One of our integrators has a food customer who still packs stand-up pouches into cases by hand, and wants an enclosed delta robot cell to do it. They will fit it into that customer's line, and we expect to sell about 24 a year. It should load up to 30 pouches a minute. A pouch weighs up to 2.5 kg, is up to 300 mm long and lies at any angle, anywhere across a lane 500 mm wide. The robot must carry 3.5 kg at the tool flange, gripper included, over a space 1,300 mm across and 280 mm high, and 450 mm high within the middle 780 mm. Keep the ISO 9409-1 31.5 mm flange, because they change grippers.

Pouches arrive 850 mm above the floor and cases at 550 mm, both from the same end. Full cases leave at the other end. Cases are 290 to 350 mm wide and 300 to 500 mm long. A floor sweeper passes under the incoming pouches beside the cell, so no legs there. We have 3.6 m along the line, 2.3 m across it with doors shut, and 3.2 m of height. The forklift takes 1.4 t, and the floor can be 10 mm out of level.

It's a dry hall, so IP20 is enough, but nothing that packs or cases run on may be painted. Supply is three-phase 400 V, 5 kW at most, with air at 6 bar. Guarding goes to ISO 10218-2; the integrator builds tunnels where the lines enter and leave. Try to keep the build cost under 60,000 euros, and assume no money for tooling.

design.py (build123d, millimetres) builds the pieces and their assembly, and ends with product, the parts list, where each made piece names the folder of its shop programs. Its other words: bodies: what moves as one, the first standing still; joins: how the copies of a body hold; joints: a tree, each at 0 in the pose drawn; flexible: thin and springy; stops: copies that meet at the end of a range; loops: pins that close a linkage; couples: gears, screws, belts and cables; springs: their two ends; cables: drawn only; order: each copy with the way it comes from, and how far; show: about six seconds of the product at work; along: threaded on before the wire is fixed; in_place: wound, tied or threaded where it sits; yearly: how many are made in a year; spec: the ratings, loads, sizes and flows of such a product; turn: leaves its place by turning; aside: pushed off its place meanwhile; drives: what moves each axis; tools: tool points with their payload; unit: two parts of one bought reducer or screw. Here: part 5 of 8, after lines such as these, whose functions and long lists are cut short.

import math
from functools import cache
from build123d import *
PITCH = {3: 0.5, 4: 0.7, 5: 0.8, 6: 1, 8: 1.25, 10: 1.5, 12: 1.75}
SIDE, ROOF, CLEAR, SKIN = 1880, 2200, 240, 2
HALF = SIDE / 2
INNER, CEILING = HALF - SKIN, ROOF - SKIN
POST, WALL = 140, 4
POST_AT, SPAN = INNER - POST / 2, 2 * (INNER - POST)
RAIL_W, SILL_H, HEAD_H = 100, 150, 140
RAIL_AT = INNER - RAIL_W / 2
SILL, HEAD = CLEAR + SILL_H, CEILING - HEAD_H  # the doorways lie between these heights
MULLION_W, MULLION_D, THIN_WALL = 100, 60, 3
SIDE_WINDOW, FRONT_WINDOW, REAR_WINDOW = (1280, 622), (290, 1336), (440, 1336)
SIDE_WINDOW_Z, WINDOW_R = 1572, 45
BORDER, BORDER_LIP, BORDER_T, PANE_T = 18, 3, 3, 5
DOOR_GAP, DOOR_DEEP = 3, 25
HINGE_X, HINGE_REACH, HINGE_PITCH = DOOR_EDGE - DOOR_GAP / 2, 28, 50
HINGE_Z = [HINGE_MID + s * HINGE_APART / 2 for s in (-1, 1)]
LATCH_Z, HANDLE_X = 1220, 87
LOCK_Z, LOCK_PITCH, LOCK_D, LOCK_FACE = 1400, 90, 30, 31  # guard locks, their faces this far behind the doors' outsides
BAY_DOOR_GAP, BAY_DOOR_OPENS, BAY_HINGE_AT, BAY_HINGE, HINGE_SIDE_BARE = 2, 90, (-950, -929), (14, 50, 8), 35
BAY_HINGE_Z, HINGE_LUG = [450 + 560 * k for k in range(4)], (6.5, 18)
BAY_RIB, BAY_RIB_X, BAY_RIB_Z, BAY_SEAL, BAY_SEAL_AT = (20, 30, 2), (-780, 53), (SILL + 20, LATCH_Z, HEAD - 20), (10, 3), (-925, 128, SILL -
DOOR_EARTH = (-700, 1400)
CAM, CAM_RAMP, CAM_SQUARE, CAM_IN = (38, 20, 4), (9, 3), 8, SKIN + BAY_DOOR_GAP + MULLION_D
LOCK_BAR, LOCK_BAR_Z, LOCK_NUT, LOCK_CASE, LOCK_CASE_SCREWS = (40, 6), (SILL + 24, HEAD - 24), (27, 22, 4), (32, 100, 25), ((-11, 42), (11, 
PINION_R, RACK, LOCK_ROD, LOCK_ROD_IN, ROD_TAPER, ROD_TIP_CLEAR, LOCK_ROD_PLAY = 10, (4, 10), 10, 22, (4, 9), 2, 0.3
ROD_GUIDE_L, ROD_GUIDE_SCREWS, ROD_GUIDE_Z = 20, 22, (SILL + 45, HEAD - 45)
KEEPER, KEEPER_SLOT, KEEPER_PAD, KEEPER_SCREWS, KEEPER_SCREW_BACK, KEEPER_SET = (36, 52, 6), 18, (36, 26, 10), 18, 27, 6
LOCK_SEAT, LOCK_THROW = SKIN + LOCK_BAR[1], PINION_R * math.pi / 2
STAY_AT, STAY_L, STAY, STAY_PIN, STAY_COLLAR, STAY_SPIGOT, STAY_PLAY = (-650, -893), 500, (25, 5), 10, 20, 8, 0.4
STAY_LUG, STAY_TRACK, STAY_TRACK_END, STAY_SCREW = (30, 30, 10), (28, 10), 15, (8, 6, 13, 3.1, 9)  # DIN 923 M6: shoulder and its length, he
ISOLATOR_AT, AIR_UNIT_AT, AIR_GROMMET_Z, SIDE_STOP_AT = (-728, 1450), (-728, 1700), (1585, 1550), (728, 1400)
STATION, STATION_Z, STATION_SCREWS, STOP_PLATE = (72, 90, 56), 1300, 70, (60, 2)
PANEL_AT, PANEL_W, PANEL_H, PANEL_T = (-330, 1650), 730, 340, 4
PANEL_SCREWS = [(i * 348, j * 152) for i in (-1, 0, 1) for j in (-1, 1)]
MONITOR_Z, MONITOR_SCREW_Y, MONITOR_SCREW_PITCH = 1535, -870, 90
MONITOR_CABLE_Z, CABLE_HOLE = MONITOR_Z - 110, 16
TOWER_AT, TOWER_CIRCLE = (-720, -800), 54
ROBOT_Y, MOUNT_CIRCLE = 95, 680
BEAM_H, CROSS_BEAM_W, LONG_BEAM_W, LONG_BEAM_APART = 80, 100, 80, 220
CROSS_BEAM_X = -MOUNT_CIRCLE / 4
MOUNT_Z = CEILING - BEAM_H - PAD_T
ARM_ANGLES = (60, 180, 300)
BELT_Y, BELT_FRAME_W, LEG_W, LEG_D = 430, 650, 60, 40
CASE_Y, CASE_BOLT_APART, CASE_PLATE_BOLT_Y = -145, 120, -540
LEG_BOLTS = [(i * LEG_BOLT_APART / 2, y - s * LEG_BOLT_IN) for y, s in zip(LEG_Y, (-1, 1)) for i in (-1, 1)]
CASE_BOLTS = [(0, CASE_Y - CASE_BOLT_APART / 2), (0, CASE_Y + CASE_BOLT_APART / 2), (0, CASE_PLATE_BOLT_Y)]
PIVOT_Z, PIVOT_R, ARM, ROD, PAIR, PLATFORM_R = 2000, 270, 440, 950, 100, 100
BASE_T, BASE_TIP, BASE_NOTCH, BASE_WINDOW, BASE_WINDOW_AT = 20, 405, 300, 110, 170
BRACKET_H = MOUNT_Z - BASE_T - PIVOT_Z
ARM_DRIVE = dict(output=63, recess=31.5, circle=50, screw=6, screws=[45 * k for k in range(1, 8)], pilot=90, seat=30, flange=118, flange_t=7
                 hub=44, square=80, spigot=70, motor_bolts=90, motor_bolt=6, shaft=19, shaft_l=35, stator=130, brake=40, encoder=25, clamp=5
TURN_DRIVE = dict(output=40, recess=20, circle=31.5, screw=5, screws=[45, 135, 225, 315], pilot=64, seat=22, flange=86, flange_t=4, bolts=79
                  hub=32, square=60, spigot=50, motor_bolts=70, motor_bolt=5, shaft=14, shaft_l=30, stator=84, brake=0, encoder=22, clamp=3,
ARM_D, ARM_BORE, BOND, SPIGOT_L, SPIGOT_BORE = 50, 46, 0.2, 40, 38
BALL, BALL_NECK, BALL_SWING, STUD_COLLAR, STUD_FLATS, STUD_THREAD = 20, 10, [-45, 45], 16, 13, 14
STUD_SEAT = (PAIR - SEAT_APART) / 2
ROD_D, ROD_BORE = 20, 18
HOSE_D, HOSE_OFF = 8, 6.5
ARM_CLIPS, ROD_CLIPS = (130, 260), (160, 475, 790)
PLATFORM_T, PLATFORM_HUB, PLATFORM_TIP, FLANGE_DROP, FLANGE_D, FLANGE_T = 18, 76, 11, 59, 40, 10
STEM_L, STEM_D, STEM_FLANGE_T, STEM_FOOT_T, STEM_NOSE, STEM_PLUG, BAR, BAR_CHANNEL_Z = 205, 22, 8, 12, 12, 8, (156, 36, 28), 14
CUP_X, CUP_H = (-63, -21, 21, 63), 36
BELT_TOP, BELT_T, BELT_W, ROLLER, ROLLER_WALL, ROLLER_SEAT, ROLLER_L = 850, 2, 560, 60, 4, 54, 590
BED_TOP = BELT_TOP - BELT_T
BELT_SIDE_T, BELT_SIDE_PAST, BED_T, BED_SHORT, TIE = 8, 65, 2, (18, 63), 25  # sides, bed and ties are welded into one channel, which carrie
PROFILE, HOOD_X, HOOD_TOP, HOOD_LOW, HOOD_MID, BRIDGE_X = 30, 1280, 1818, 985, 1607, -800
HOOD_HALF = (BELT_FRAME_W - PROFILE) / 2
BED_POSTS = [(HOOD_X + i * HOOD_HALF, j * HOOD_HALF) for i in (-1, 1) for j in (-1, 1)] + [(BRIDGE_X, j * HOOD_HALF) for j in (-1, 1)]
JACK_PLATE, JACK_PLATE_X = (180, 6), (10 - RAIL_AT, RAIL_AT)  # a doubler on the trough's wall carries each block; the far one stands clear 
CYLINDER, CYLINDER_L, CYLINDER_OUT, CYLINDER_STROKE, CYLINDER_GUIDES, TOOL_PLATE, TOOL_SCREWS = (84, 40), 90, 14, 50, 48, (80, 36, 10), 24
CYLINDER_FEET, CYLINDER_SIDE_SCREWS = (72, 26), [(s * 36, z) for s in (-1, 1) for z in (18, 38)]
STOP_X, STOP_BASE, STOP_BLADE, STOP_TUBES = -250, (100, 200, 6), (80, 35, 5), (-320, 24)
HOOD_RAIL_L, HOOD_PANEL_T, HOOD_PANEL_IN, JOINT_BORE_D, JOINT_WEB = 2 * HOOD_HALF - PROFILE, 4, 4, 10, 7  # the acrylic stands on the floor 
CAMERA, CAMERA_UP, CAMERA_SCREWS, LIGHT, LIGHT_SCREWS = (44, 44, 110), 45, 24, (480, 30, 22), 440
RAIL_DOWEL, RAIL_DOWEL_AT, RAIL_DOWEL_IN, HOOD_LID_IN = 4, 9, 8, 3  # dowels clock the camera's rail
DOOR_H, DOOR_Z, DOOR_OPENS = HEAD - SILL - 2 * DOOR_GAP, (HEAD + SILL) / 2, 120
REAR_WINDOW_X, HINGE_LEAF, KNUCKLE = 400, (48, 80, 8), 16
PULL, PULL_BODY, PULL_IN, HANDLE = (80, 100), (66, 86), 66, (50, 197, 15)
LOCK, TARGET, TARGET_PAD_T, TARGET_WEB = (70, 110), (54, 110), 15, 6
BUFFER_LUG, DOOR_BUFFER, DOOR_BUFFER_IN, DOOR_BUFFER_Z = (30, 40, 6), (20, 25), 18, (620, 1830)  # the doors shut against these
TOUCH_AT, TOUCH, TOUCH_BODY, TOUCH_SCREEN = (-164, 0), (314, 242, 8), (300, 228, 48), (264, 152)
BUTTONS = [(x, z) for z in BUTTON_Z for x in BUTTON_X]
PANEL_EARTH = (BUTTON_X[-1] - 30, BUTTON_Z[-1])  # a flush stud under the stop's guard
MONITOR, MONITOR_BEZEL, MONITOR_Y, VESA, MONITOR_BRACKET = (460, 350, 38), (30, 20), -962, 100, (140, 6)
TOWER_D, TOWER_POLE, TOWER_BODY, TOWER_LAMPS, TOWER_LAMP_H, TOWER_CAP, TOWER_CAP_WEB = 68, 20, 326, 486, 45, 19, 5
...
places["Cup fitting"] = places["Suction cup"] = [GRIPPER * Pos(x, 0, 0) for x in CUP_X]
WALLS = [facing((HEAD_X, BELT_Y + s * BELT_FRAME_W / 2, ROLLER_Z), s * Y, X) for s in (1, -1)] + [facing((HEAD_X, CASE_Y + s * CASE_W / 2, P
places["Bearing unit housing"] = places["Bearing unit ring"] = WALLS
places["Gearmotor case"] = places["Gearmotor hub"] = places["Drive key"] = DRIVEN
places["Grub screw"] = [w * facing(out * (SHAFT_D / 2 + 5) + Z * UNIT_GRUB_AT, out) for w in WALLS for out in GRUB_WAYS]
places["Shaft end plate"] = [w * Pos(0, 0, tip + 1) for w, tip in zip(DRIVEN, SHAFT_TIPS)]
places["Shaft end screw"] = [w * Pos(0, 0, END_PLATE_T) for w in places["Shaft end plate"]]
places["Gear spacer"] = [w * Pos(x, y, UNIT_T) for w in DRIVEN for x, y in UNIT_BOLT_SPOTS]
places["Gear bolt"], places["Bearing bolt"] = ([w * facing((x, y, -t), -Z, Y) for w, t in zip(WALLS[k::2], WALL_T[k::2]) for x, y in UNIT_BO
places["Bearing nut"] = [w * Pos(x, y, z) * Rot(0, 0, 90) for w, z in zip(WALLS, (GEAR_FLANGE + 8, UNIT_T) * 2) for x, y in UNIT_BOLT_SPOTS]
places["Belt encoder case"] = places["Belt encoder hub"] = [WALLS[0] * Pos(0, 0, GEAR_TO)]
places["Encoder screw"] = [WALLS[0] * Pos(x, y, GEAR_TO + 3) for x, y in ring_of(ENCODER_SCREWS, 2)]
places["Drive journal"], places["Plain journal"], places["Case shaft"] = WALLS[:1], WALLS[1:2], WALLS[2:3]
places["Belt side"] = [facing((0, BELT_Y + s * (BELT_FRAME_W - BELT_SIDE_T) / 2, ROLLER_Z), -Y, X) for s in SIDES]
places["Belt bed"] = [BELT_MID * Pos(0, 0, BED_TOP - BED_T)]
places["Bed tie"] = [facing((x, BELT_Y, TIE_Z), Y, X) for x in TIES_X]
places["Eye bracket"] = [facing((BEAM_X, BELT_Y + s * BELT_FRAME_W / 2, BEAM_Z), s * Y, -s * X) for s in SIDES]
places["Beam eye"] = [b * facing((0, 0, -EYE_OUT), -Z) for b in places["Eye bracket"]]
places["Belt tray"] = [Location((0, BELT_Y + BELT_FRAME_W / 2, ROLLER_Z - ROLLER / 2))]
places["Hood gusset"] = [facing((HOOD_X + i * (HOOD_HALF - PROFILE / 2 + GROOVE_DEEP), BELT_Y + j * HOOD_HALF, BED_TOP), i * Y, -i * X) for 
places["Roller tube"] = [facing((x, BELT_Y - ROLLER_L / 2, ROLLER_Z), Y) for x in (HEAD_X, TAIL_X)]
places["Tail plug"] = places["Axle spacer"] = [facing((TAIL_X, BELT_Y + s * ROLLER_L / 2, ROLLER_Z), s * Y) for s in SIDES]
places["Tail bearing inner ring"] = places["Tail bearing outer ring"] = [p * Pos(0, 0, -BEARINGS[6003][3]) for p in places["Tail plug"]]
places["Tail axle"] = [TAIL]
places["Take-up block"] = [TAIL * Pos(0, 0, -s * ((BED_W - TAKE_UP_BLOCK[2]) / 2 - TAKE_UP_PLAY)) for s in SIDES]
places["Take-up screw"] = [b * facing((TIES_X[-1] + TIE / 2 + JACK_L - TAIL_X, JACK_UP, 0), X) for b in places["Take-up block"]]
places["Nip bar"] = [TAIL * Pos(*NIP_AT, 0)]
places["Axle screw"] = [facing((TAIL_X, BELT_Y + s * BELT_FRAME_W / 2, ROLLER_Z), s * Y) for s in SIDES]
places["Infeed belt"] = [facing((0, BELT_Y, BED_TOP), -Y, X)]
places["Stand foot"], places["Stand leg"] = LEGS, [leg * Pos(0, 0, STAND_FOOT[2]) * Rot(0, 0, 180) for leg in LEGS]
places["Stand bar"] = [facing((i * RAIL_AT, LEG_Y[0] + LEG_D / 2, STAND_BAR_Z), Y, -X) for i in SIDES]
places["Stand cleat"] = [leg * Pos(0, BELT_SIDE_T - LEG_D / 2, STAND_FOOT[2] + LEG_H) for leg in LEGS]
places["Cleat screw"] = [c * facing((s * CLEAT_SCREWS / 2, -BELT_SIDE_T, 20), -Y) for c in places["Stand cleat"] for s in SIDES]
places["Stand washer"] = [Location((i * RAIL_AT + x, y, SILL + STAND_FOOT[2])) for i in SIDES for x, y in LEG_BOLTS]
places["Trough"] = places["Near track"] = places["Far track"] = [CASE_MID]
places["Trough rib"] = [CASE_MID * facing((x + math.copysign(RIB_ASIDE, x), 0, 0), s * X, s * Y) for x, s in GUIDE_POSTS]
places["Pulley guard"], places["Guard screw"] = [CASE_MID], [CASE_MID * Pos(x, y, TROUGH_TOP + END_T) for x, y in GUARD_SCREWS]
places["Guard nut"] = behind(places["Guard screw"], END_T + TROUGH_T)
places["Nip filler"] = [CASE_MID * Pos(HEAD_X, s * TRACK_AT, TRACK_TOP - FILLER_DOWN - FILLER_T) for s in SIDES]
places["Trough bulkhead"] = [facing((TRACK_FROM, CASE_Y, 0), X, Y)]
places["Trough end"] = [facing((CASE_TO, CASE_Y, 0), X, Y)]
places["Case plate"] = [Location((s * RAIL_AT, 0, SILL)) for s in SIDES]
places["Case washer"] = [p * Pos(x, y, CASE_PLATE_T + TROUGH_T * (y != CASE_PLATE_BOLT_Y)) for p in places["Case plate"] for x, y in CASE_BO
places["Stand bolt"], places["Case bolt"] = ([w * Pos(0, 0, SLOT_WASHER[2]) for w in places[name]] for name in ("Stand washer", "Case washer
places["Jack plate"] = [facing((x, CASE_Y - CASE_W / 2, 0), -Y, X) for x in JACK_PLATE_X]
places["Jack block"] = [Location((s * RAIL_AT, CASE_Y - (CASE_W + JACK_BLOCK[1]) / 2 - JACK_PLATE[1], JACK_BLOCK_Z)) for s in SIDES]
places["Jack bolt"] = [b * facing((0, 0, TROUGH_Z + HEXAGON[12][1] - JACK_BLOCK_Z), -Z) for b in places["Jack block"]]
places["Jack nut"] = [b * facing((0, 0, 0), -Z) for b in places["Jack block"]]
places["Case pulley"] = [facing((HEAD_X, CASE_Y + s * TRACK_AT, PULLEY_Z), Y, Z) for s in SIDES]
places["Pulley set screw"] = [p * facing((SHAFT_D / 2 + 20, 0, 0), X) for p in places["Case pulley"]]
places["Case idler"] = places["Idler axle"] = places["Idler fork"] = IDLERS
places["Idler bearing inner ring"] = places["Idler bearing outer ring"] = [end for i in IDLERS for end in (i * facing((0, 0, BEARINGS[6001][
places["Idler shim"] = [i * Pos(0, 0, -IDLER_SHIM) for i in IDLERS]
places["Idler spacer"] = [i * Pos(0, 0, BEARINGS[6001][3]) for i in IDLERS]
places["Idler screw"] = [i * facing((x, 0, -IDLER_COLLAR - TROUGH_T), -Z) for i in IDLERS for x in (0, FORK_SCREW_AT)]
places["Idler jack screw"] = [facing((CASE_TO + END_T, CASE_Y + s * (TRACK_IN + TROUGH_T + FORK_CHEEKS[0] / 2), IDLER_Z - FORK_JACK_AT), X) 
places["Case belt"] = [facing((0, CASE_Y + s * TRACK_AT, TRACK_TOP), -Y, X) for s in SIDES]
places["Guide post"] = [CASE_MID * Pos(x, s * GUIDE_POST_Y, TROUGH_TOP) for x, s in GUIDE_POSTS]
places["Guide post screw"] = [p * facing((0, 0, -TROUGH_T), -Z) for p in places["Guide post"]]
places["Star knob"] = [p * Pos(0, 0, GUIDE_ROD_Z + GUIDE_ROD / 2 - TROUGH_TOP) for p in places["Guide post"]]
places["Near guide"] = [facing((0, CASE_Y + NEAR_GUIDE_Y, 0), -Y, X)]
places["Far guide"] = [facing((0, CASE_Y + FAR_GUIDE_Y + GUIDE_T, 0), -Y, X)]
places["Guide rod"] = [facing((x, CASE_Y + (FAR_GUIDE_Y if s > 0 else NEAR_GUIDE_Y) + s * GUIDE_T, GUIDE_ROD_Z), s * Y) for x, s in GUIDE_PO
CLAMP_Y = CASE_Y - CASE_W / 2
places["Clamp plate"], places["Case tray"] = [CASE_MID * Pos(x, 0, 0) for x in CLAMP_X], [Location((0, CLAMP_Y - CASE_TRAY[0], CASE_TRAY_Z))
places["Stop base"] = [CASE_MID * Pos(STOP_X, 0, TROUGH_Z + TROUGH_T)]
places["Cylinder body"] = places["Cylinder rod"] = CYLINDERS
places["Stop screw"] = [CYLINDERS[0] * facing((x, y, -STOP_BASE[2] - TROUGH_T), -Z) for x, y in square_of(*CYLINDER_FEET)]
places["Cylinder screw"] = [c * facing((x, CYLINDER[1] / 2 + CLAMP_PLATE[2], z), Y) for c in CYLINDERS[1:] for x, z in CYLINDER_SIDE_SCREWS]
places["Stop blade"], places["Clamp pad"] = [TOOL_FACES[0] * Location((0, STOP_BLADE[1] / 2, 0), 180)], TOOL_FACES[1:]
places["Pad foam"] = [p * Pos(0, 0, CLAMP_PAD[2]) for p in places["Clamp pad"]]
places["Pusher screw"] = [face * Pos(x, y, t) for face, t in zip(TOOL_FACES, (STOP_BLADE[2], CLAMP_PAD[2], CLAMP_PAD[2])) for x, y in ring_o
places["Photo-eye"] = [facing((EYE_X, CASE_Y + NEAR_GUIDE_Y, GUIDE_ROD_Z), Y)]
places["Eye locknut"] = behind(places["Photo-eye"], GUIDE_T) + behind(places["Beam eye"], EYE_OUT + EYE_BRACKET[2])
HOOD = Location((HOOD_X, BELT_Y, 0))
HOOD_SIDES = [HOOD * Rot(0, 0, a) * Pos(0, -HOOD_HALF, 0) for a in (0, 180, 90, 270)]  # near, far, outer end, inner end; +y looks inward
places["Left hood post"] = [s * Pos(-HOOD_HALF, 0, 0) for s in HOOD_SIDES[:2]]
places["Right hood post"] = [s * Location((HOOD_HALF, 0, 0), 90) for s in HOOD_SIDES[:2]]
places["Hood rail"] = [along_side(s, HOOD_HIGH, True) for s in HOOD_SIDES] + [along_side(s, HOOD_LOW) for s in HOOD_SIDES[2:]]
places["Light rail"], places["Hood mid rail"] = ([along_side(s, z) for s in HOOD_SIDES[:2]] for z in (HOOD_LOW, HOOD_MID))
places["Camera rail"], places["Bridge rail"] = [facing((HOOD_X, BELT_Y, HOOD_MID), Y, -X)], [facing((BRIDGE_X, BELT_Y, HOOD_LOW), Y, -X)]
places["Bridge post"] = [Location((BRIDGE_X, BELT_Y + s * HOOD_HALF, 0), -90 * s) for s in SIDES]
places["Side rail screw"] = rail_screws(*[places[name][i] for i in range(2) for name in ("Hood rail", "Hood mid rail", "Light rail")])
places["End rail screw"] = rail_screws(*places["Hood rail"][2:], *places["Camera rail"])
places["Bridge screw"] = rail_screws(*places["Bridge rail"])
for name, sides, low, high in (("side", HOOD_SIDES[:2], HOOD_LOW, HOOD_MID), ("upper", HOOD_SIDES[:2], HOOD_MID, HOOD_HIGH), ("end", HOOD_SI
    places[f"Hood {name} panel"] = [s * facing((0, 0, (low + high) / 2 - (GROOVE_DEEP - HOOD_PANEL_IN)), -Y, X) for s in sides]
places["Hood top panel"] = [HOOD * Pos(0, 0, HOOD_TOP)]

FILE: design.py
places["Lid screw"] = [HOOD * Pos(x, y, HOOD_TOP + HOOD_PANEL_T) for x, y in ring_of(2 * HOOD_HALF, 4)]
places["Rail dowel"] = [places["Camera rail"][0] * facing((s * RAIL_DOWEL_AT, 0, s * (HOOD_RAIL_L / 2 - RAIL_DOWEL_IN)), s * Z) for s in SIDES]
places["Post screw"] = [facing((x, BELT_Y + y, BED_TOP - BED_T), -Z) for x, y in BED_POSTS]
places["Camera"] = [facing((HOOD_X - PROFILE / 2, BELT_Y, HOOD_MID), -X, -Y)]
places["Camera screw"] = [places["Camera"][0] * facing((s * CAMERA_SCREWS / 2, 0, -PROFILE), -Z) for s in SIDES]
places["Light bar"] = [s * facing((0, PROFILE / 2, HOOD_LOW), Y, -X) for s in HOOD_SIDES[:2]]
places["Light screw"] = [b * Pos(s * LIGHT_SCREWS / 2, 0, 4) for b in places["Light bar"] for s in SIDES]
OUTSIDE = Pos(0, 0, SKIN)
DOOR_WALLS = [FRONT * OUTSIDE, REAR * OUTSIDE, REAR * OUTSIDE]
DOORS = [wall * Pos(hand * door_span(jamb)[1], DOOR_Z, 0) for wall, (jamb, _, _, hand) in zip(DOOR_WALLS, DOOR_KINDS)]
places["Front door"], places["Right rear door"], places["Left rear door"] = ([d] for d in DOORS)
DOOR_WINDOWS = [wall * Pos(hand * x, DOOR_Z, 0) for wall, (_, _, x, hand) in zip(DOOR_WALLS, DOOR_KINDS)]
places["Front pane"] = places["Front glazing rubber"] = DOOR_WINDOWS[:1]
places["Rear pane"] = places["Rear glazing rubber"] = DOOR_WINDOWS[1:]
places["Side pane"] = places["Side glazing rubber"] = [wall * Pos(0, SIDE_WINDOW_Z, SKIN) for wall in (INFEED, OUTFEED)]
WINDOWS = zip(DOOR_WINDOWS + places["Side pane"], [kind[1] for kind in DOOR_KINDS] + [SIDE_WINDOW] * 2)
places["Pane stud"] = [w * facing((x, y, 0), -Z) for w, clear in WINDOWS for x, y in pane_studs(clear)]
places["Pane nut"] = [s * Pos(0, 0, SKIN + PANE_T) for s in places["Pane stud"]]
HINGES = [wall * Location((hand * HINGE_X, z, HINGE_LEAF[2]), 90 - 90 * hand) for wall, (*_, hand) in zip(DOOR_WALLS, DOOR_KINDS) for z in HINGE_Z]
places["Hinge fixed leaf"] = places["Hinge moving leaf"] = HINGES
places["Hinge post screw"], places["Hinge door screw"] = ([h * Pos(s * HINGE_REACH, k * HINGE_PITCH / 2, 0) for h in HINGES for k in SIDES] for s in (1, -1))
places["Hinge nut"] = behind(places["Hinge door screw"], HINGE_LEAF[2] + SKIN)
places["Door pull"] = [wall * Pos(hand * (jamb + DOOR_GAP + PULL_IN), LATCH_Z, 0) for wall, (jamb, _, _, hand) in zip(DOOR_WALLS, DOOR_KINDS)]
places["Guard lock"] = [wall * facing((hand * jamb, LOCK_Z, -LOCK_FACE - LOCK_D / 2), hand * X, -hand * Z) for wall, (jamb, _, _, hand) in zip(DOOR_WALLS, DOOR_KINDS)]
places["Lock screw"] = [lock * Pos(0, s * LOCK_PITCH / 2, 10) for lock in places["Guard lock"] for s in SIDES]
places["Target pad"] = [wall * facing((hand * (jamb + LOCK[0] / 2), LOCK_Z, -SKIN), -Z, X) for wall, (jamb, _, _, hand) in zip(DOOR_WALLS, DOOR_KINDS)]
places["Lock target"] = [p * Pos(0, 0, TARGET_PAD_T) for p in places["Target pad"]]
places["Target screw"] = [t * Pos(0, s * LOCK_PITCH / 2, TARGET_WEB) for t in places["Lock target"] for s in SIDES]
places["Buffer lug"] = [wall * Location((hand * jamb, z, -SKIN - DOOR_BUFFER[1]), 90 - 90 * hand) for wall, (jamb, _, _, hand) in zip(DOOR_WALLS, DOOR_KINDS) for z in DOOR_BUFFER_Z]
places["Door buffer"] = [lug * Pos(DOOR_BUFFER_IN, 0, 0) for lug in places["Buffer lug"]]
BAY_DOOR = FRONT * Pos(0, 0, BAY_DOOR_GAP)
places["Bay door"] = places["Bay seal"] = [BAY_DOOR]
places["Door stile"] = [BAY_DOOR * facing((x, BAY_RIB_Z[0] - BAY_RIB[0] / 2, -BAY_RIB[1] / 2), Y, X) for x in BAY_RIB_X]
places["Door rail"] = [BAY_DOOR * facing((BAY_RIB_X[0] + BAY_RIB[0] / 2, z, -BAY_RIB[1] / 2), X, Y) for z in BAY_RIB_Z]
places["Bay hinge pin half"] = places["Bay hinge socket half"] = BAY_HINGES = [Location((*BAY_HINGE_AT, z)) for z in BAY_HINGE_Z]
BAY_LATCH = BAY_DOOR * Pos(HANDLE_X, LATCH_Z, SKIN)
places["Door handle"] = places["Lock spindle"] = places["Lock cam"] = places["Lock bar"] = places["Lock case"] = places["Lock pinion"] = places["Upper lock rod"] = [BAY_LATCH]
places["Lower lock rod"], places["Rod guide"] = [BAY_LATCH * Rot(0, 0, 180)], [BAY_LATCH * Pos(0, z - LATCH_Z, 0) for z in ROD_GUIDE_Z]
places["Lock bar screw"] = [BAY_LATCH * facing((x, y, -LOCK_SEAT - LOCK_CASE[2]), -Z) for x, y in (*LOCK_CASE_SCREWS, *ROD_GUIDE_SPOTS)]
KEEPERS = [facing((HANDLE_X, BAY_LATCH.position.Y + LOCK_ROD_IN, z), s * Z, s * X) for z, s in ((SILL, 1), (HEAD, -1))]
places["Keeper pad"], places["Lock keeper"] = [k * Pos(0, KEEPER_SCREW_BACK, 0) for k in KEEPERS], [k * Pos(0, 0, KEEPER_PAD[2]) for k in KEEPERS]
places["Keeper screw"] = [k * Pos(s * KEEPER_SCREWS / 2, KEEPER_SCREW_BACK, KEEPER[2]) for k in places["Lock keeper"] for s in SIDES]
places["Stay track"], places["Stay pin"] = [Location((0, STAY_AT[1], SILL))], [Location((stay_pin_x(0), STAY_AT[1], SILL + STAY_TRACK[1]))]
places["Stay lug"] = places["Stay arm"] = places["Stay screw"] = [Location((*STAY_AT, SILL + STAY_TRACK[1] + STAY_LUG[2]))]
places["Handle nut"] = behind(places["Door handle"], LOCK_SEAT)
places["Cam screw"] = behind(places["Lock cam"], CAM_IN + CAM[2])
places["Control plate"] = [BAY_DOOR * Pos(*PANEL_AT, SKIN)]
PANEL = BAY_DOOR * Pos(*PANEL_AT, SKIN + PANEL_T)
places["Panel screw"] = [PANEL * Pos(x, z, 0) for x, z in PANEL_SCREWS]
places["Panel nut"] = behind(places["Panel screw"], PANEL_T + SKIN)
places["Touch panel"], places["Touch screen"] = [PANEL * Pos(*TOUCH_AT, 0)], [PANEL * Pos(*TOUCH_AT, TOUCH[2] - 2)]
places["Touch clamp"] = [places["Touch panel"][0] * facing((s * TOUCH_BODY[0] / 2, k * 70, -PANEL_T - 10), s * X, -Z) for s in SIDES for k in SIDES]
places["Touch clamp screw"] = [c * Pos(0, 0, 8) for c in places["Touch clamp"]]
DEVICES = [PANEL * Pos(x, z, 0) for x, z in BUTTONS]
places["Mode selector"], places["Power lamp"], places["Button bezel"] = [DEVICES[0] * Rot(0, 0, 45)], DEVICES[1:2], DEVICES[2:7]
places["Grey button"], places["Green button"], places["Red button"], places["Blue button"] = DEVICES[2:4], DEVICES[4:5], DEVICES[5:6], DEVICES[6:7]
places["Stop button"] = places["Stop guard"] = DEVICES[7:]
places["Contact block"] = [d * Pos(0, 0, -PANEL_T) for d in DEVICES]
on_outfeed = lambda y, z: OUTFEED * Pos(-y, z, SKIN)
on_bay_back = lambda x, z: facing((x, BAY_BACK + SKIN, z), Y, -X)
places["Stop station"] = [REAR * Pos(0, STATION_Z, SKIN)]
places["Station screw"] = [places["Stop station"][0] * Pos(0, s * STATION_SCREWS / 2, 6) for s in SIDES]
places["Mullion grommet"] = [facing((0, INNER - MULLION_D + THIN_WALL, STATION_Z), -Y)]
places["Cell stop"] = places["Stop plate"] = [on_outfeed(*SIDE_STOP_AT), on_bay_back(*INSIDE_STOP_AT), places["Stop station"][0] * Pos(0, 0, STATION[2])]
places["Release bezel"] = places["Release button"] = [on_bay_back(*RELEASE_AT)]
places["Cell contacts"] = [d * Pos(0, 0, -SKIN) for d in places["Cell stop"][:2] + places["Release bezel"]]
places["Monitor bracket"] = [Location((HALF, 0, MONITOR_Z))]
places["Monitor bracket screw"] = [facing((HALF + MONITOR_BRACKET[1], MONITOR_SCREW_Y, MONITOR_Z + s * MONITOR_SCREW_PITCH / 2), X) for s in SIDES]
places["Post grommet"], places["Skin grommet"] = ([facing((POST_AT + s * (POST / 2 - WALL), MONITOR_SCREW_Y, MONITOR_CABLE_Z), s * X)] for s in SIDES)
SCREEN = facing((HALF + MONITOR[0] / 2, MONITOR_Y, MONITOR_Z), -Y, X)
places["Monitor"], places["Monitor screen"] = [SCREEN], [SCREEN * Pos(0, 0, MONITOR[2] - 5)]
places["Monitor screw"] = [SCREEN * facing((x, z, -MONITOR_BRACKET[1]), -Z) for x, z in square_of(VESA)]
places["Weld bush M5"] = behind(places["Lock screw"], 10) + behind(places["Roof box screw"], 2 * SKIN) + behind(places["Station screw"], 6 + SKIN)
places["Weld bush M6"] = behind(places["Hinge post screw"], HINGE_LEAF[2] + SKIN)
places["Weld bush M8"] = [facing((i * RAIL_AT + x, y, SILL), -Z) for i in SIDES for x, y in LEG_BOLTS + CASE_BOLTS] + behind(places["Monitor bracket screw"], MONITOR_BRACKET[1] + SKIN)
TOWER = Location((*TOWER_AT, ROOF))
places["Tower body"], places["Tower screw"] = [TOWER], [TOWER * Pos(x, y, 6) for x, y in ring_of(TOWER_CIRCLE, 3)]
places["Tower nut"], places["Roof grommet"] = behind(places["Tower screw"], 6 + SKIN), [TOWER * facing((0, 0, 0), -Z)]
places["Green lamp"], places["Amber lamp"], places["Red lamp"], places["Tower cap"] = ([TOWER * Pos(0, 0, TOWER_LAMPS + k * TOWER_LAMP_H)] for k in range(4))
places["Tower tie screw"] = [places["Tower cap"][0] * Pos(0, 0, TOWER_CAP_WEB)]
places["Left bay wall"] = places["Right bay wall"] = [Location()]
places["Bay deck"] = [Location((0, 0, SILL)), Location((0, 0, HEAD - SKIN))]
places["Grommet"] = [deck * Pos(x, GROMMET_Y, 0) for deck in places["Bay deck"] for x in GROMMET_X]
places["Cable gland"] = [facing((GLAND_X, GROMMET_Y, z), s * Z) for z, s in zip((SILL, HEAD), SIDES)]
places["Gland locknut"] = behind(places["Cable gland"], SKIN)
places["Bay back"] = [facing((0, BAY_BACK + SKIN, 0), -Y, X)]
PLATE_BACK = facing((BACKPLATE_AT[0], BAY_BACK - BACKPLATE_STAND, BACKPLATE_AT[1]), -Y, X)
PLATE_FACE = PLATE_BACK * Pos(0, 0, BACKPLATE[1])
BOARD_SEAT = PLATE_FACE * Pos(*BOARD_AT, 0)
places["Board standoff"] = [BOARD_SEAT * Pos(x, y, 0) for x, y in BOARD_SCREWS]

places["Brake board"] = [BOARD_SEAT * Pos(0, 0, BOARD_STAND)]
places["Board screw"] = [s * Pos(0, 0, BOARD_STAND + BOARD[2]) for s in places["Board standoff"]]
places["Backplate"] = [PLATE_BACK]
places["Bay rail"] = [facing((BAY_RAIL_FROM, BAY_BACK - SKIN - BAY_RAIL[1] / 2, BACKPLATE_AT[1] + y), X, Z) for y in BAY_RAIL_Y]
places["Backplate screw"] = [PLATE_FACE * Pos(x, y, 0) for x, y in BACKPLATE_SCREWS]
places["Weld bush M8"] += behind(places["Backplate screw"], BACKPLATE[1])
places.update({name: [PLATE_FACE * Pos(x, y, 0) for x, y in spots] for name, (_, spots) in SCREWED_UNITS.items()})
places.update({name: [PLATE_FACE * Pos(x, RAIL_Y[row], 0) for x, row in spots] for name, (_, spots) in RAIL_UNITS.items()})
places["Mounting rail"], places["Wire duct"] = [PLATE_FACE * Pos(RAIL_X, y, 0) for y in RAIL_Y], [PLATE_FACE * Pos(0, y, 0) for y in DUCT_Y]
places["Unit screw"] = [PLATE_FACE * Pos(x, y, t) for spots, t in ((UNIT_SCREWS, 3), (RAIL_SCREWS, 1), (DUCT_SCREWS, 2)) for x, y in spots]
places["Unit nut"] = [PLATE_BACK * facing((x, y, 0), -Z) for x, y in UNIT_SCREWS + RAIL_SCREWS + DUCT_SCREWS]
places["Earth stud"] = [facing((BAY_TO, WALL_EARTH_Y, EARTH_Z), -X, Z), PLATE_BACK * Pos(*BACKPLATE_EARTH, 0), BAY_DOOR * facing((*DOOR_EARTH, SKIN), -Z, -Y), PANEL * facing((*PANEL_EARTH, 0), -Z, -Y)]
places["Earth lug"] = [s * Pos(0, 0, t) for s, t in zip(places["Earth stud"], (SKIN, BACKPLATE[1], SKIN, PANEL_T))] + [BASE * Pos(*BASE_EARTH, BASE_T) * Rot(0, 0, 180)]
*places["Earth nut"], BASE_LUG_TOP = [lug * Pos(0, 0, LUG_T) for lug in places["Earth lug"]]
places["Earth screw"] = [BASE_LUG_TOP]
on_left_wall = lambda z: facing((BAY_FROM, BAY_WALL_Y, z), -X, -Y)
places["Filter fan"], places["Outlet filter"] = [on_left_wall(FAN_Z)], [on_bay_back(*OUTLET_AT)]
places["Vent screw"] = [v * Pos(x, y, 10) for v in places["Filter fan"] + places["Outlet filter"] for x, y in square_of(FAN_SCREWS)]
places["Isolator handle"], places["Isolator switch"] = [on_outfeed(*ISOLATOR_AT)], [facing((BAY_FROM + SKIN, *ISOLATOR_AT), X, Y)]
places["Handle nut"] += behind(places["Isolator handle"], SKIN)
places["Isolator shroud"] = places["Isolator switch"]
places["Isolator screw"] = [places["Isolator switch"][0] * Pos(x, y, 4) for x, y in ring_of(ISOLATOR_SCREWS, 2)]
places["Isolator nut"] = behind(places["Isolator screw"], 4 + SKIN)
places["Air service unit"], places["Valve island"], places["Dump valve"] = [on_outfeed(*AIR_UNIT_AT)], [on_left_wall(VALVE_Z)], [on_left_wall(DUMP_Z)]
places["Air grommet"] = [OUTFEED * Pos(-AIR_UNIT_AT[0], z, 0) for z in AIR_GROMMET_Z]
places["Air unit screw"] = [u * Pos(x, y, 3) for u in places["Air service unit"] + places["Valve island"] + places["Dump valve"] for x, y in ring_of(AIR_SCREWS, 2)]
places["Vent nut"], places["Air unit nut"] = behind(places["Vent screw"], 10 + SKIN), behind(places["Air unit screw"], 3 + SKIN)
places["Ejector"] = [BASE * Rot(0, 0, ARM_ANGLES[0]) * facing((EJECTOR_AT, 0, 0), -Z, -Y)]
places["Ejector screw"] = [places["Ejector"][0] * Pos(x, y, 3) for x, y in ring_of(EJECTOR_SCREWS, 2)]
places["Roof tray"] = [Location((CROSS_BEAM_X - CROSS_BEAM_W / 2, 0, ROOF_TRAY_Z), 90)]
places["Side tray"], places["Rear tray"] = [Location((RAIL_W - INNER + SIDE_TRAY[0], 0, SILL_TRAY_Z), 90)], [Location((0, INNER - RAIL_W - REAR_TRAY[0], SILL_TRAY_Z))]


def every(*names):
    """All copies of these pieces."""
    return [f"{name}-{k + 1}" for name in names for k in range(len(places[name]))]


def share(i, of, *names):
    """The i-th of so many equal shares of the copies of these pieces."""
    return [copy for name in names for n in [len(places[name]) // of] for copy in every(name)[i * n:(i + 1) * n]]


def paired(first, second, how):
    """Joins between two pieces, the copies of each spread evenly over the other's."""
    a, b = every(first), every(second)
    n = max(len(a), len(b))
    return [[a[k * len(a) // n], b[k * len(b) // n], how] for k in range(n)]


def place_of(copy):
    name, _, number = copy.rpartition("-")
    return places[name][int(number) - 1]


def spot(place, *point):
    return [round(v, 4) for v in (place * Location(point or (0, 0, 0))).position]


def way(place, direction=Z):
    return [round(v, 6) for v in (place * Location(direction)).position - place.position]


def put(copies, side, travel):
    return {"put": [copies] if isinstance(copies, str) else copies, "from": list(side), "travel": travel}


def fit(copies, travel, side=Z):
    """Steps that bring each copy in along its own axis; those that come the same way go together."""
    ways = {}
    for copy in copies:
        ways.setdefault(tuple(way(place_of(copy), side)), []).append(copy)
    return [put(group, direction, travel) for direction, group in ways.items()]


def group(name, first, *steps):
    return {"group": name, "steps": [{"put": [first] if isinstance(first, str) else first}, *steps]}


def tapped(d, points, depth, pitch=None):
    """Threads of a bought unit, from points along z."""
    return [{"male": False, "d": d, "pitch": pitch or PITCH[d], "from": [x, y, z], "to": [x, y, z + depth]} for x, y, z in points]


def stud(d, pitch, z0, z1):
    return [{"male": True, "d": d, "pitch": pitch, "from": [0, 0, z0], "to": [0, 0, z1]}]


def hinge(name, on, moves, place, axis=Z, **more):
    return {"name": name, "type": "hinge", "on": on, "moves": moves, "at": spot(place), "axis": way(place, axis), **more}


WELD_BUSHES = every("Weld bush M5", "Weld bush M6", "Weld bush M8")

ARM_REDUCER = "flange planetary reducer size 010, 38.5:1, 150 N m rated, 230 N m peak, 1 arcmin, with output bearings and shaft seal"
ARM_MOTOR = "AC servo motor 80 mm, 400 V, 1.2 kW, 3.8 N m, 3000 rpm, 2.7 A, with 24 V holding brake and absolute encoder"
TURN_REDUCER = "flange planetary reducer size 004, 10:1, 22 N m rated, 35 N m peak, with output bearings and shaft seal"
TURN_MOTOR = "AC servo motor 60 mm, 400 V, 400 W, 1.27 N m, 3000 rpm, 1.1 A, with absolute encoder"
UNIVERSAL = "universal joint DIN 808-W 28 x 60, square bores 12, needle bearings, 45 degrees"
DIAMOND_PIN = "diamond locating pin {} x {}, hardened and ground, shank m6, head 7 long"
SUCTION = "bellows suction cup 40 mm, 1.5 folds, silicone, G1/8 male, 42 N"
BALL_THREAD = stud(10, PITCH[10], -STUD_SEAT - 2.5, -STUD_SEAT - STUD_THREAD)


def through(d, start, end):
    return {"male": False, "d": d, "pitch": PITCH[d], "from": list(start), "to": list(end)}


def rod_steps(k):
    ends, out = [f"Socket-{2 * k + n}" for n in (1, 2)], way(RODS[k], X)
    return [group(f"rod {k + 1}", f"Rod tube-{k + 1}", *fit(ends, 40, -Z), put(share(k, 6, "Bearing cup"), [-v for v in out], 20), *fit(share(k, 6, "Spring pin"), 40), *fit(share(k, 6, "Spring roller"), 15))]

BEARING_UNIT = "two-bolt flange bearing UCFL204 with grub screws, bore 20"
GEARMOTOR = "worm gear motor size 030, 20:1, 400 V, 0.18 kW, 0.6 A, 70 rpm, 19 N m, hollow shaft 14, output flange"
BELT_ENCODER = "hollow-shaft incremental encoder 58 mm, 24 V, 2500 pulses"
LARGE_WASHER = "extra large washer ISO 7094 M8, 28 x 3"
AIR_CYLINDER = "guided compact air cylinder 25 x 50 with two 12 mm guide rods, 120 N side load"
ON_DRIVE_SHAFT = ("Bearing unit ring", "Grub screw", "Gearmotor hub", "Drive key", "Shaft end plate", "Shaft end screw")
CYLINDER_THREADS = tapped(5, level(square_of(*CYLINDER_FEET), 0), 12) + [through(5, (x, CYLINDER[1] / 2, z), (x, CYLINDER[1] / 2 - 12, z)) for x, z in CYLINDER_SIDE_SCREWS]
CYLINDER_NAMES, IDLER_RINGS = ("case stop", "case clamp", "hold-back"), ("Idler bearing inner ring", "Idler bearing outer ring")
SPINDLE_RINGS = ("Spindle bearing inner ring", "Spindle bearing outer ring")


def wall_bolt_steps(k):
    return [put(share(k, 2, "Bearing bolt"), way(WALLS[2 * k]), 45), put(share(k, 2, "Gear bolt"), way(WALLS[2 * k], -Z), 85)]


def drive_steps(k):
    """The bearings, the key and the gearmotor of the infeed (0) or the case conveyor (1)."""
    out, back = way(WALLS[2 * k]), way(WALLS[2 * k], -Z)
    return [put([f"Bearing unit housing-{2 * k + 1}", f"Bearing unit ring-{2 * k + 1}"], out, 170), put([f"Bearing unit housing-{2 * k + 2}", f"Bearing unit ring-{2 * k + 2}"], back, 50),
            *fit(share(k, 2, "Grub screw"), 20), put(f"Drive key-{k + 1}", X, 20), put(share(k, 2, "Gear spacer"), out, 70),
            put([f"Gearmotor case-{k + 1}", f"Gearmotor hub-{k + 1}"], out, 130), {"put": share(2 * k, 4, "Bearing nut"), "path": [[18 * v for v in out], [0, 0, 200]]}, put(share(2 * k + 1, 4, "Bearing nut"), back, 30)]

DOOR_NAMES, DOOR_PIECES = ("front door", "right rear door", "left rear door"), ("Front door-1", "Right rear door-1", "Left rear door-1")

PANES, RUBBERS = every("Front pane", "Rear pane", "Side pane"), every("Front glazing rubber", "Rear glazing rubber", "Side glazing rubber")
HINGE = "screw-on hinge 96 x 80 with 120 degree stop"
PUSH_BUTTON = "industrial push button 22 mm, momentary, flush, 24 V"
TOUCH_PANEL = "touch panel 12 inch, 24 V, 18 W, with mounting clamps"
VISION_MONITOR = "industrial monitor 19 inch, 24 V, 25 W, VESA 100"
SIGNAL_TOWER = "LED signal tower 68 mm, three tiers, 24 V, on a pole"
BARREL = stud(22, 1.5, -1, -18)
GUARD_LOCK = "electromagnetic guard lock with coded target, two channels, 24 V, 500 N locked, 30 N latch without power"
BAY_LOCK = "swing-handle cabinet lock 50 x 197, quarter turn, 8 mm square spindle, with key"
LOCK_GEAR = "rack gearbox for a three-point cabinet lock, with two 10 mm rods cut to length, tapered tips"
BAY_HINGE_UNIT = "weld-on lift-off hinge 14 x 100"
STOP_BUTTON = "emergency stop button 22 mm, 50 mm head, twist release, 2 NC"
CONTACTS = "ring nut with two contact blocks for a 22 mm device, 24 V, 3 A"
MAIN_ISOLATOR = "main isolator, three poles, 400 V, 25 A, with shaft extension, earth terminal and a warning shroud over its supply terminals"
ON_CONTROL_PLATE = ("Control plate", "Touch panel", "Touch screen", "Touch clamp", "Touch clamp screw", "Mode selector", "Power lamp", "Button bezel", "Grey button", "Green button", "Red button", "Blue button",
                    "Stop button", "Stop guard", "Contact block", "Panel screw", "Panel nut")


def earth_steps(k):
    return [*fit([f"Earth stud-{k + 1}"], 20, -Z), *fit([f"Earth lug-{k + 1}"], 20), *fit([f"Earth nut-{k + 1}"], 20)]


def into_bay(copy, last, down=0):
    """Through the bay's doorway, and the last stretch along the copy's own axis."""
    return {"put": [copy], "path": [way(place_of(copy), Z * last), [-150, 0, down], [0, -500, 0]]}


def past_door(copy, x, z, *moves):
    """Into the shut bay through the control plate's opening, to a place near this x and z; moves lead off that place."""
    return {"put": [copy], "path": [*map(list, moves), [PANEL_AT[0] - x, 0, 0], [0, 0, PANEL_AT[1] - z], [0, -200, 0]]}


def mouth_pad_steps(copies):
    """In through a tube's mouth, and outward into its wall."""
    return [{"put": [copy], "path": [way(place_of(copy), Z * 2.5), way(place_of(copy), X * 50)]} for copy in copies]


# ---- Cables and air lines ----
POWER, MAINS, SIGNAL, DATA, EARTH, AIR = "orange rubber", "black rubber", "grey rubber", "green rubber", "yellow rubber", "blue plastic"
ROOF_RUN, FLOOR_RUN, WALL_RUN, FAR_RUN = MOUNT_Z + 10, SILL - 25, INNER - RAIL_W - 14, BELT_Y + BELT_FRAME_W / 2 + 12  # over the base, under the decks, along the rails, behind the infeed
DUCT_Z, DUCT_RUN, RISER_X = [BACKPLATE_AT[1] + y for y in DUCT_Y], BAY_BACK - BACKPLATE_STAND - 30, BACKPLATE_AT[0] + DUCT[2] / 2 + 30
BAY_RUN, DOOR_RUN, LOOP_X, LOOP_Z = -825, -878, (-770, -760), (1350, 850)  # before the units, behind the door's devices, and the loop that hangs between frame and door


def run(d, *corners, body="frame"):
    """Points and directions along straight runs, with bends of four diameters' radius."""
    spots = [Vector(*c) for c in corners]
    legs = [b - a for a, b in zip(spots, spots[1:])]
    points = [(spots[0], legs[0])]
    for k, (corner, arrive, leave) in enumerate(zip(spots[1:], legs, legs[1:])):
        room = min(arrive.length * (0.9 if k == 0 else 0.48), leave.length * (0.9 if k == len(legs) - 2 else 0.48))
        reach = min(4 * d * math.tan(math.radians(arrive.get_angle(leave)) / 2), room)
        if reach > 0.5:
            points += [(corner - arrive.normalized() * reach, arrive), (corner + leave.normalized() * reach, leave)]
    return [[body, [round(v, 2) for v in p], [round(v, 4) for v in heading.normalized()]] for p, heading in [*points, (spots[-1], legs[-1])]]


def cable(d, finish, *corners):
    return {"d": d, "finish": finish, "through": run(d, *corners)}


def at(copy, *point):
    return spot(place_of(copy), *point)


def terminal(copy, k, side=0):
    """The k-th socket of a screwed unit, or terminal at the top (1) or bottom (-1) of a rail unit."""
    w, h, deep = {**SCREWED_UNITS, **RAIL_UNITS}[copy.rpartition("-")[0]][0]
    return at(copy, k * w / 3, side * 3 * h / 8, DIN_RAIL[1] + 0.7 * deep - 6) if side else at(copy, 0, k * h / 4, deep - 8)


def bay_wire(d, finish, first, second, lane):
    """From terminal to terminal, through the nearest ducts."""
    ends = []
    for x, y, z in (terminal(*first), terminal(*second)):
        duct, out = min(DUCT_Z, key=lambda height: abs(height - z)) + 4 * (lane % 5 - 2), min(y - 12 - 4 * d, DUCT_RUN - 36 - 4 * d)
        ends.append([(x, y, z), (x, out, z), (x, out, duct), (x, DUCT_RUN - 4 * (lane % 3), duct)])
    a, b = ends[0][-1], ends[1][-1]
    if a[2] != b[2]:
        return cable(d, finish, *ends[0], (RISER_X, *a[1:]), (RISER_X, *b[1:]), *ends[1][::-1])
    if abs(a[0] - b[0]) > 9 * d:
        return cable(d, finish, *ends[0], *ends[1][::-1])
    out = min(ends[0][1][1], ends[1][1][1])
    return cable(d, finish, *[(x, out if k in (1, 2) else y, z) for k, (x, y, z) in enumerate((*ends[0][:2], *ends[1][1::-1]))])


def in_front(start, k=0):
    """Out of a terminal to the free room before the units."""
    return [start, (start[0], BAY_RUN - 5 * k, start[2])]


def to_deck(start, x, y, height, k=0):
    """From a terminal, before the units, to a hole in the upper or the lower deck, and on to that height."""
    z, front = HEAD - 60 if height > HEAD else SILL + 60, in_front(start, k)
    return [*front, (x, front[1][1], z), (x, y, z), (x, y, height)]


def through_deck(start, grommet, k, height):
    """Through the k-th membrane of an entry plate."""
    x, y = ring_of(*GROMMET_WAYS[:2])[k]
    return to_deck(start, GROMMET_X[grommet] + x, GROMMET_Y + y, height, k)


def through_gland(start, height):
    return to_deck(start, GLAND_X, GROMMET_Y, height)


def to_door(d, finish, start, k, *end):
    """From a terminal to a device on the bay's door, by a loop at the hinge side."""
    (x, y), (top, low), out = ring_of(20, 12)[k], LOOP_Z, end[0]
    fixed = run(d, *in_front(start, k), (LOOP_X[0] + 40, BAY_RUN - 25 + y, top + 90), (LOOP_X[0] + x, BAY_RUN - 25 + y, top + 40), (LOOP_X[0] + 30 + x, BAY_RUN - 25 + y, top))
    moving = run(d, (LOOP_X[1] + 30 + x, DOOR_RUN + y, low + 50), (LOOP_X[1] + x, DOOR_RUN + y, low), (LOOP_X[1] + 160 + x, DOOR_RUN + y, low), (LOOP_X[1] + 160 + x, DOOR_RUN + y, top), (out[0], DOOR_RUN + 12, out[2]), *end, body="bay door")
    return {"d": d, "finish": finish, "through": fixed + moving}


def to_far_side(start, k, y, z):
    """Down through the deck, along the k-th lane of the side tray under both conveyors, and up at this y to z."""
    x, low = RAIL_W - INNER + 9 + 10 * (k % 5), SILL_TRAY_Z + 7 + 10 * (k // 5)
    return [*through_deck(start, k // 8, k % 8, FLOOR_RUN), (x, SIDE_TRAY[2] + 30, FLOOR_RUN), (x, SIDE_TRAY[2] + 110, low), (x, y, low), (x, y, z)]


def to_mullion(k, x, y, z):
    """From the safety relay by the side and the rear tray, and up the rear mullion."""
    lane, low = WALL_RUN - 8 * (k - 6), SILL_TRAY_Z + 7
    return [*to_far_side(SAFETY, k, SIDE_TRAY[3] - 50, FLOOR_RUN), (REAR_TRAY[2] + 40, lane, FLOOR_RUN), (REAR_TRAY[2] + 120, lane, low), (x, lane, low), (x, lane, SILL + 40), (x, y, SILL + 140), (x, y, z)]


def roof_lane(n):
    """Along the n-th lane of the roof tray, toward the robot's base."""
    x = CROSS_BEAM_X - CROSS_BEAM_W / 2 - ROOF_TRAY[0] + 9 + 10 * n
    return [(x, ROOF_TRAY[2] - 15, ROOF_RUN), (x, ROOF_TRAY[3] + 30, ROOF_RUN)]


def over_base(*points, lane=0):
    return [(x + lane, ROBOT_Y + y - lane, ROOF_RUN) for x, y in points]


def to_motor(i, lane, encoder=False):
    """Down through the base's window to a socket of the i-th arm motor."""
    arm, window_x, window_y = Location((0, ROBOT_Y, 0), ARM_ANGLES[i]), *ring_of(2 * BASE_WINDOW_AT, 1, 60)[0]
    along = ARM_D / 2 + ARM_DRIVE["face"] + ARM_DRIVE["stator"] + (ARM_DRIVE["brake"] + ARM_DRIVE["encoder"] / 2 if encoder else lane / 2 - 19)
    z = PIVOT_Z + ARM_DRIVE["square"] / 2 + 8
    return [spot(arm, *p) for p in ((window_x - 28 - lane, window_y - 28 + lane, ROOF_RUN), (window_x + 28 - lane, window_y + 28 + lane, z), (PIVOT_R - 70, along, z), (PIVOT_R - 9, along, z))]


def motor_cable(i, encoder):
    """From its drive to the i-th motor; the fourth turns the tool."""
    lane, motor = 12 * encoder, [*every("Arm motor stator"), "Turn motor stator-1"][i]
    drive = TURN_DRIVE if i == 3 else ARM_DRIVE
    along, out = (drive["stator"] + drive["brake"] + drive["encoder"] / 2, 14) if encoder else (drive["stator"] - 19, 18)
    socket, plug = (at(motor, 0, -drive["square"] / 2 - out - reach, along) for reach in (0, 50))
    rest = [[*over_base((-290, -200), (-120, -30), lane=lane), *to_motor(0, lane, encoder)], [(*socket[:2], ROOF_RUN), socket],
            [*over_base((-265, -225), (-20, -100), (75, -80), lane=lane), *to_motor(2, lane, encoder)],
            [*over_base((-275, -210), (-20, -125), (plug[0], -110), lane=lane), (*plug[:2], ROOF_RUN), plug, socket]][i]
    return cable(6 if encoder else 9, DATA if encoder else POWER, *through_deck(terminal(f"Servo drive-{i + 1}", 1 - encoder), encoder, 2 * i, ROOF_RUN), *roof_lane(2 + 3 * (1, 0, 2, 3)[i] + encoder), *rest)


def board_terminal(x, y):
    return at("Brake board-1", x, y, BOARD[2] + 5)


def air_port(k):
    """The k-th port of the valve island, and the way out of it."""
    return [at("Valve island-1", -22 - out, 8 * k - 24, 25) for out in (0, 30 + 6 * k)]


def cylinder_tube(k):
    """To the k-th port of the three cylinders, by the tray on the case conveyor."""
    port, out = (at(f"Cylinder body-{k // 2 + 1}", 0, -CYLINDER[1] / 2 - reach, (16, CYLINDER_L - 16)[k % 2]) for reach in (-4, 30))
    lane, low, over, hole = CLAMP_Y - JACK_PLATE[1] - 3 - 4.5 * k, CASE_TRAY_Z + 5, CASE_TRAY_Z + CASE_TRAY[1] + 8, (STOP_TUBES[0], CASE_Y + 10 * k - 5)
    leave = hole[0] if k < 2 else out[0] - 70 - 6 * k
    rest = [(leave, CLAMP_Y - 60, over), (leave, CLAMP_Y - 60, FLOOR_RUN), (*hole, FLOOR_RUN), (*hole, out[2])] if k < 2 else [(leave, lane, out[2])]
    return cable(4, AIR, *air_port(k), (*air_port(k)[1][:2], over), (CASE_TRAY[2] - 40, lane, low), (leave, lane, low), *[(leave, lane, over)] * (k < 2), *rest, out, port)

HOSE_ON_ARM, HOSE_ON_ROD, PORT = ARM_D / 2 + HOSE_OFF, ROD_D / 2 + HOSE_OFF, places["Vacuum fitting"][0]
# The hose crosses the shoulder and the elbow on their axes, so that its length stays the same
VACUUM_HOSE = [*run(HOSE_D, at("Ejector-1", EJECTOR[0] / 2 - 14, 0, 32), *[spot(PIVOTS[0], *p) for p in ((EJECTOR_AT - PIVOT_R, -110, BRACKET_H - 32), (0, -170, 0), (0, -90, 0))]),
               ["arm 1", spot(PIVOTS[0], 45, -48, 12), way(PIVOTS[0], Vector(0.9, 0.3, 0.2))],
               *[["arm 1", spot(PIVOTS[0], x, 0, HOSE_ON_ARM), way(PIVOTS[0], X)] for x in ARM_CLIPS], ["arm 1", spot(PIVOTS[0], ARM - 10, 78, 14), way(PIVOTS[0], Vector(0.9, 0.1, -0.4))],
               *[["rod 2", spot(RODS[1], HOSE_ON_ROD, 0, z), way(RODS[1])] for z in ROD_CLIPS], *[["platform", spot(PORT, 0, 0, z), way(PORT, -Z)] for z in (70, 4)]]
POWER_WIRES = [(("Main breaker-1", 0, -1), ("Mains filter-1", -1)), (("Mains filter-1", 1), ("Contactor-2", 0, 1)), (("Contactor-2", 0, -1), ("Contactor-1", 1, -1)),
               *[(("Contactor-1", 0, 1), (drive, -1)) for drive in every("Servo drive")], *[((f"Servo drive-{n}", 0), (f"Servo drive-{n + 1}", 0)) for n in (1, 2, 3)], (("Contactor-1", 1, 1), ("Branch breaker-1", 0, 1)),
               *[(("Branch breaker-1", 0, -1), (inverter, -1)) for inverter in every("Inverter")], (("Mains filter-1", 1), ("Branch breaker-2", 0, 1)), (("Branch breaker-2", 0, -1), ("Power supply-1", 0, -1))]
CONTROL_WIRES = [(("Power supply-1", 0, 1), ("Electronic fuse-1", 0, 1)), (("Electronic fuse-1", 0, -1), ("Terminal row-2", 1, 1)), *[(("Power supply-1", 1, 1), end) for end in (("Electronic fuse-1", -1, 1), ("Terminal row-2", 1, -1))],
                 (("Terminal row-2", -1, 1), ("Vision computer-1", -1)), (("Input and output unit-1", 0, -1), ("Terminal row-1", 0, 1)), (("Electronic fuse-1", 0, -1), ("Terminal row-1", -1, 1)),
                 *[(("Electronic fuse-1", 1, -1), (drive, LOGIC_SOCKET)) for drive in every("Servo drive")],
                 *[(("Terminal row-2", 0, 1), (unit, 1, -1)) for unit in every("Motion controller", "Input and output unit", "Safety relay", "Network switch", "Remote access router")],
                 *[(("Safety relay-1", -1, -1), (contactor, -1, 1)) for contactor in every("Contactor")], *[(("Safety relay-1", 0, 1), (drive, -1)) for drive in every("Servo drive", "Inverter")]]
DATA_WIRES = [(("Motion controller-1", 1, 1), ("Servo drive-1", -1)), *[((f"Servo drive-{n}", -1), (f"Servo drive-{n + 1}", -1)) for n in (1, 2, 3)], (("Motion controller-1", 0, 1), ("Input and output unit-1", 0, 1)),
              *[(("Network switch-1", 0, 1), end) for end in (("Motion controller-1", -1, 1), ("Remote access router-1", 0, 1), ("Vision computer-1", -1))],
              *[(("Input and output unit-1", 1, 1), (inverter, -1)) for inverter in every("Inverter")]]
INPUTS, SAFETY, FIELD = terminal("Input and output unit-1", -1, 1), terminal("Safety relay-1", -1, 1), terminal("Terminal row-1", 1, -1)
EARTH_BAR, ISOLATOR_OUT = terminal("Earth block-1", 0, -1), at("Isolator switch-1", 0, 25, ISOLATOR[2])
ISOLATOR_IN, ISOLATOR_EARTH = at("Isolator switch-1", 0, -ISOLATOR[1] / 2, ISOLATOR[2] - SHROUD[1] / 2), at("Isolator switch-1", -20, -25, ISOLATOR[2])
# The contactors' coils return to 0 V through the braking resistor's thermal switch
COIL_RETURN = [*[(terminal(contactor, -1, -1), terminal("Braking resistor-1", 0)) for contactor in every("Contactor")], (terminal("Braking resistor-1", 1), terminal("Terminal row-2", 1, -1))]
BRAKE_WAYS = ([(-290, -200), (-130, -30)], [], [(-265, -225), (-20, -100), (75, -85)])
EJECTOR_PORT = [at("Dump valve-1", -22 - out, 15, 25) for out in (0, 66)]
EJECTOR_WAY = [*over_base((-310, -180), (-140, -10), (-100, 130)), (-75, ROBOT_Y + 160, MOUNT_Z - BASE_T - 32)]  # down through a window of the base


def pose(x, y, z, turn):
    """The four axes that bring the lips of the suction cups to this point."""
    angles = {"tool turn": turn}
    for i, a in enumerate(ARM_ANGLES):
        out, aside = arm_point(-a, x, y - ROBOT_Y)
        out, down = out + PLATFORM_R - PIVOT_R, PIVOT_Z - z - FLANGE_DROP - STEM_L - BAR[2] - CUP_H
        reach = math.hypot(out, down)
        angles[f"arm {i + 1}"] = round(math.degrees(math.atan2(down, out) - math.acos((ARM ** 2 + reach ** 2 + aside ** 2 - ROD ** 2) / (2 * ARM * reach))), 1)
    return angles


PICK, CASE, CARRY_Z = (100, BELT_Y), (0, CASE_Y), BELT_TOP + 110


if __name__ == "__main__":
    assembly = Compound(children=[
        *[p * make_front_post() for p in places["Front post"]],  # Front post
        *[p * make_rear_post() for p in places["Rear post"]],  # Rear post
        *[p * make_bay_post() for p in places["Bay post"]],  # Bay post
        *[p * make_sill() for p in places["Sill"]],  # Sill
        *[p * make_side_sill() for p in places["Side sill"]],  # Side sill
        *[p * make_head_rail() for p in places["Head rail"]],  # Head rail
        *[p * make_cross_rail() for p in places["Cross rail"]],  # Cross rail
        *[p * make_front_mullion() for p in places["Front mullion"]],  # Front mullion
        *[p * make_rear_mullion() for p in places["Rear mullion"]],  # Rear mullion
        *[p * make_cross_beam() for p in places["Cross beam"]],  # Cross beam
        *[p * make_long_beam() for p in places["Long beam"]],  # Long beam
        *[p * make_weld_bush_m5() for p in places["Weld bush M5"]],  # Weld bush M5
        *[p * make_weld_bush_m6() for p in places["Weld bush M6"]],  # Weld bush M6
        *[p * make_weld_bush_m8() for p in places["Weld bush M8"]],  # Weld bush M8
        *[p * make_robot_pad() for p in places["Robot pad"]],  # Robot pad
        *[p * make_bridge_pad() for p in places["Bridge pad"]],  # Bridge pad
        *[p * make_foot_plate() for p in places["Foot plate"]],  # Foot plate
        *[p * make_screw("cap", 12, 30) for p in places["Castor bolt"]],  # Castor bolt
        *[p * make_levelling_foot() for p in places["Levelling foot"]],  # Levelling foot
        *[p * make_skirt_lug() for p in places["Skirt lug"]],  # Skirt lug
        *[p * make_long_skirt() for p in places["Long skirt"]],  # Long skirt
        *[p * make_short_skirt() for p in places["Short skirt"]],  # Short skirt
        *[p * make_screw("button", 6, 12) for p in places["Skirt screw"]],  # Skirt screw
        *[p * make_anchor_pad() for p in places["Anchor pad"]],  # Anchor pad
        *[p * make_anchor_upright() for p in places["Anchor upright"]],  # Anchor upright
        *[p * make_anchor_foot() for p in places["Anchor foot"]],  # Anchor foot
        *[p * make_anchor_gusset() for p in places["Anchor gusset"]],  # Anchor gusset
        *[p * make_sleeve(24, 13, 2.5) for p in places["Anchor washer"]],  # Anchor washer
        *[p * make_screw("hexagon", 12, 30) for p in places["Anchor bolt"]],  # Anchor bolt
        *[p * make_front_skin() for p in places["Front skin"]],  # Front skin
        *[p * make_rear_skin() for p in places["Rear skin"]],  # Rear skin
        *[p * make_infeed_skin() for p in places["Infeed skin"]],  # Infeed skin
        *[p * make_outfeed_skin() for p in places["Outfeed skin"]],  # Outfeed skin
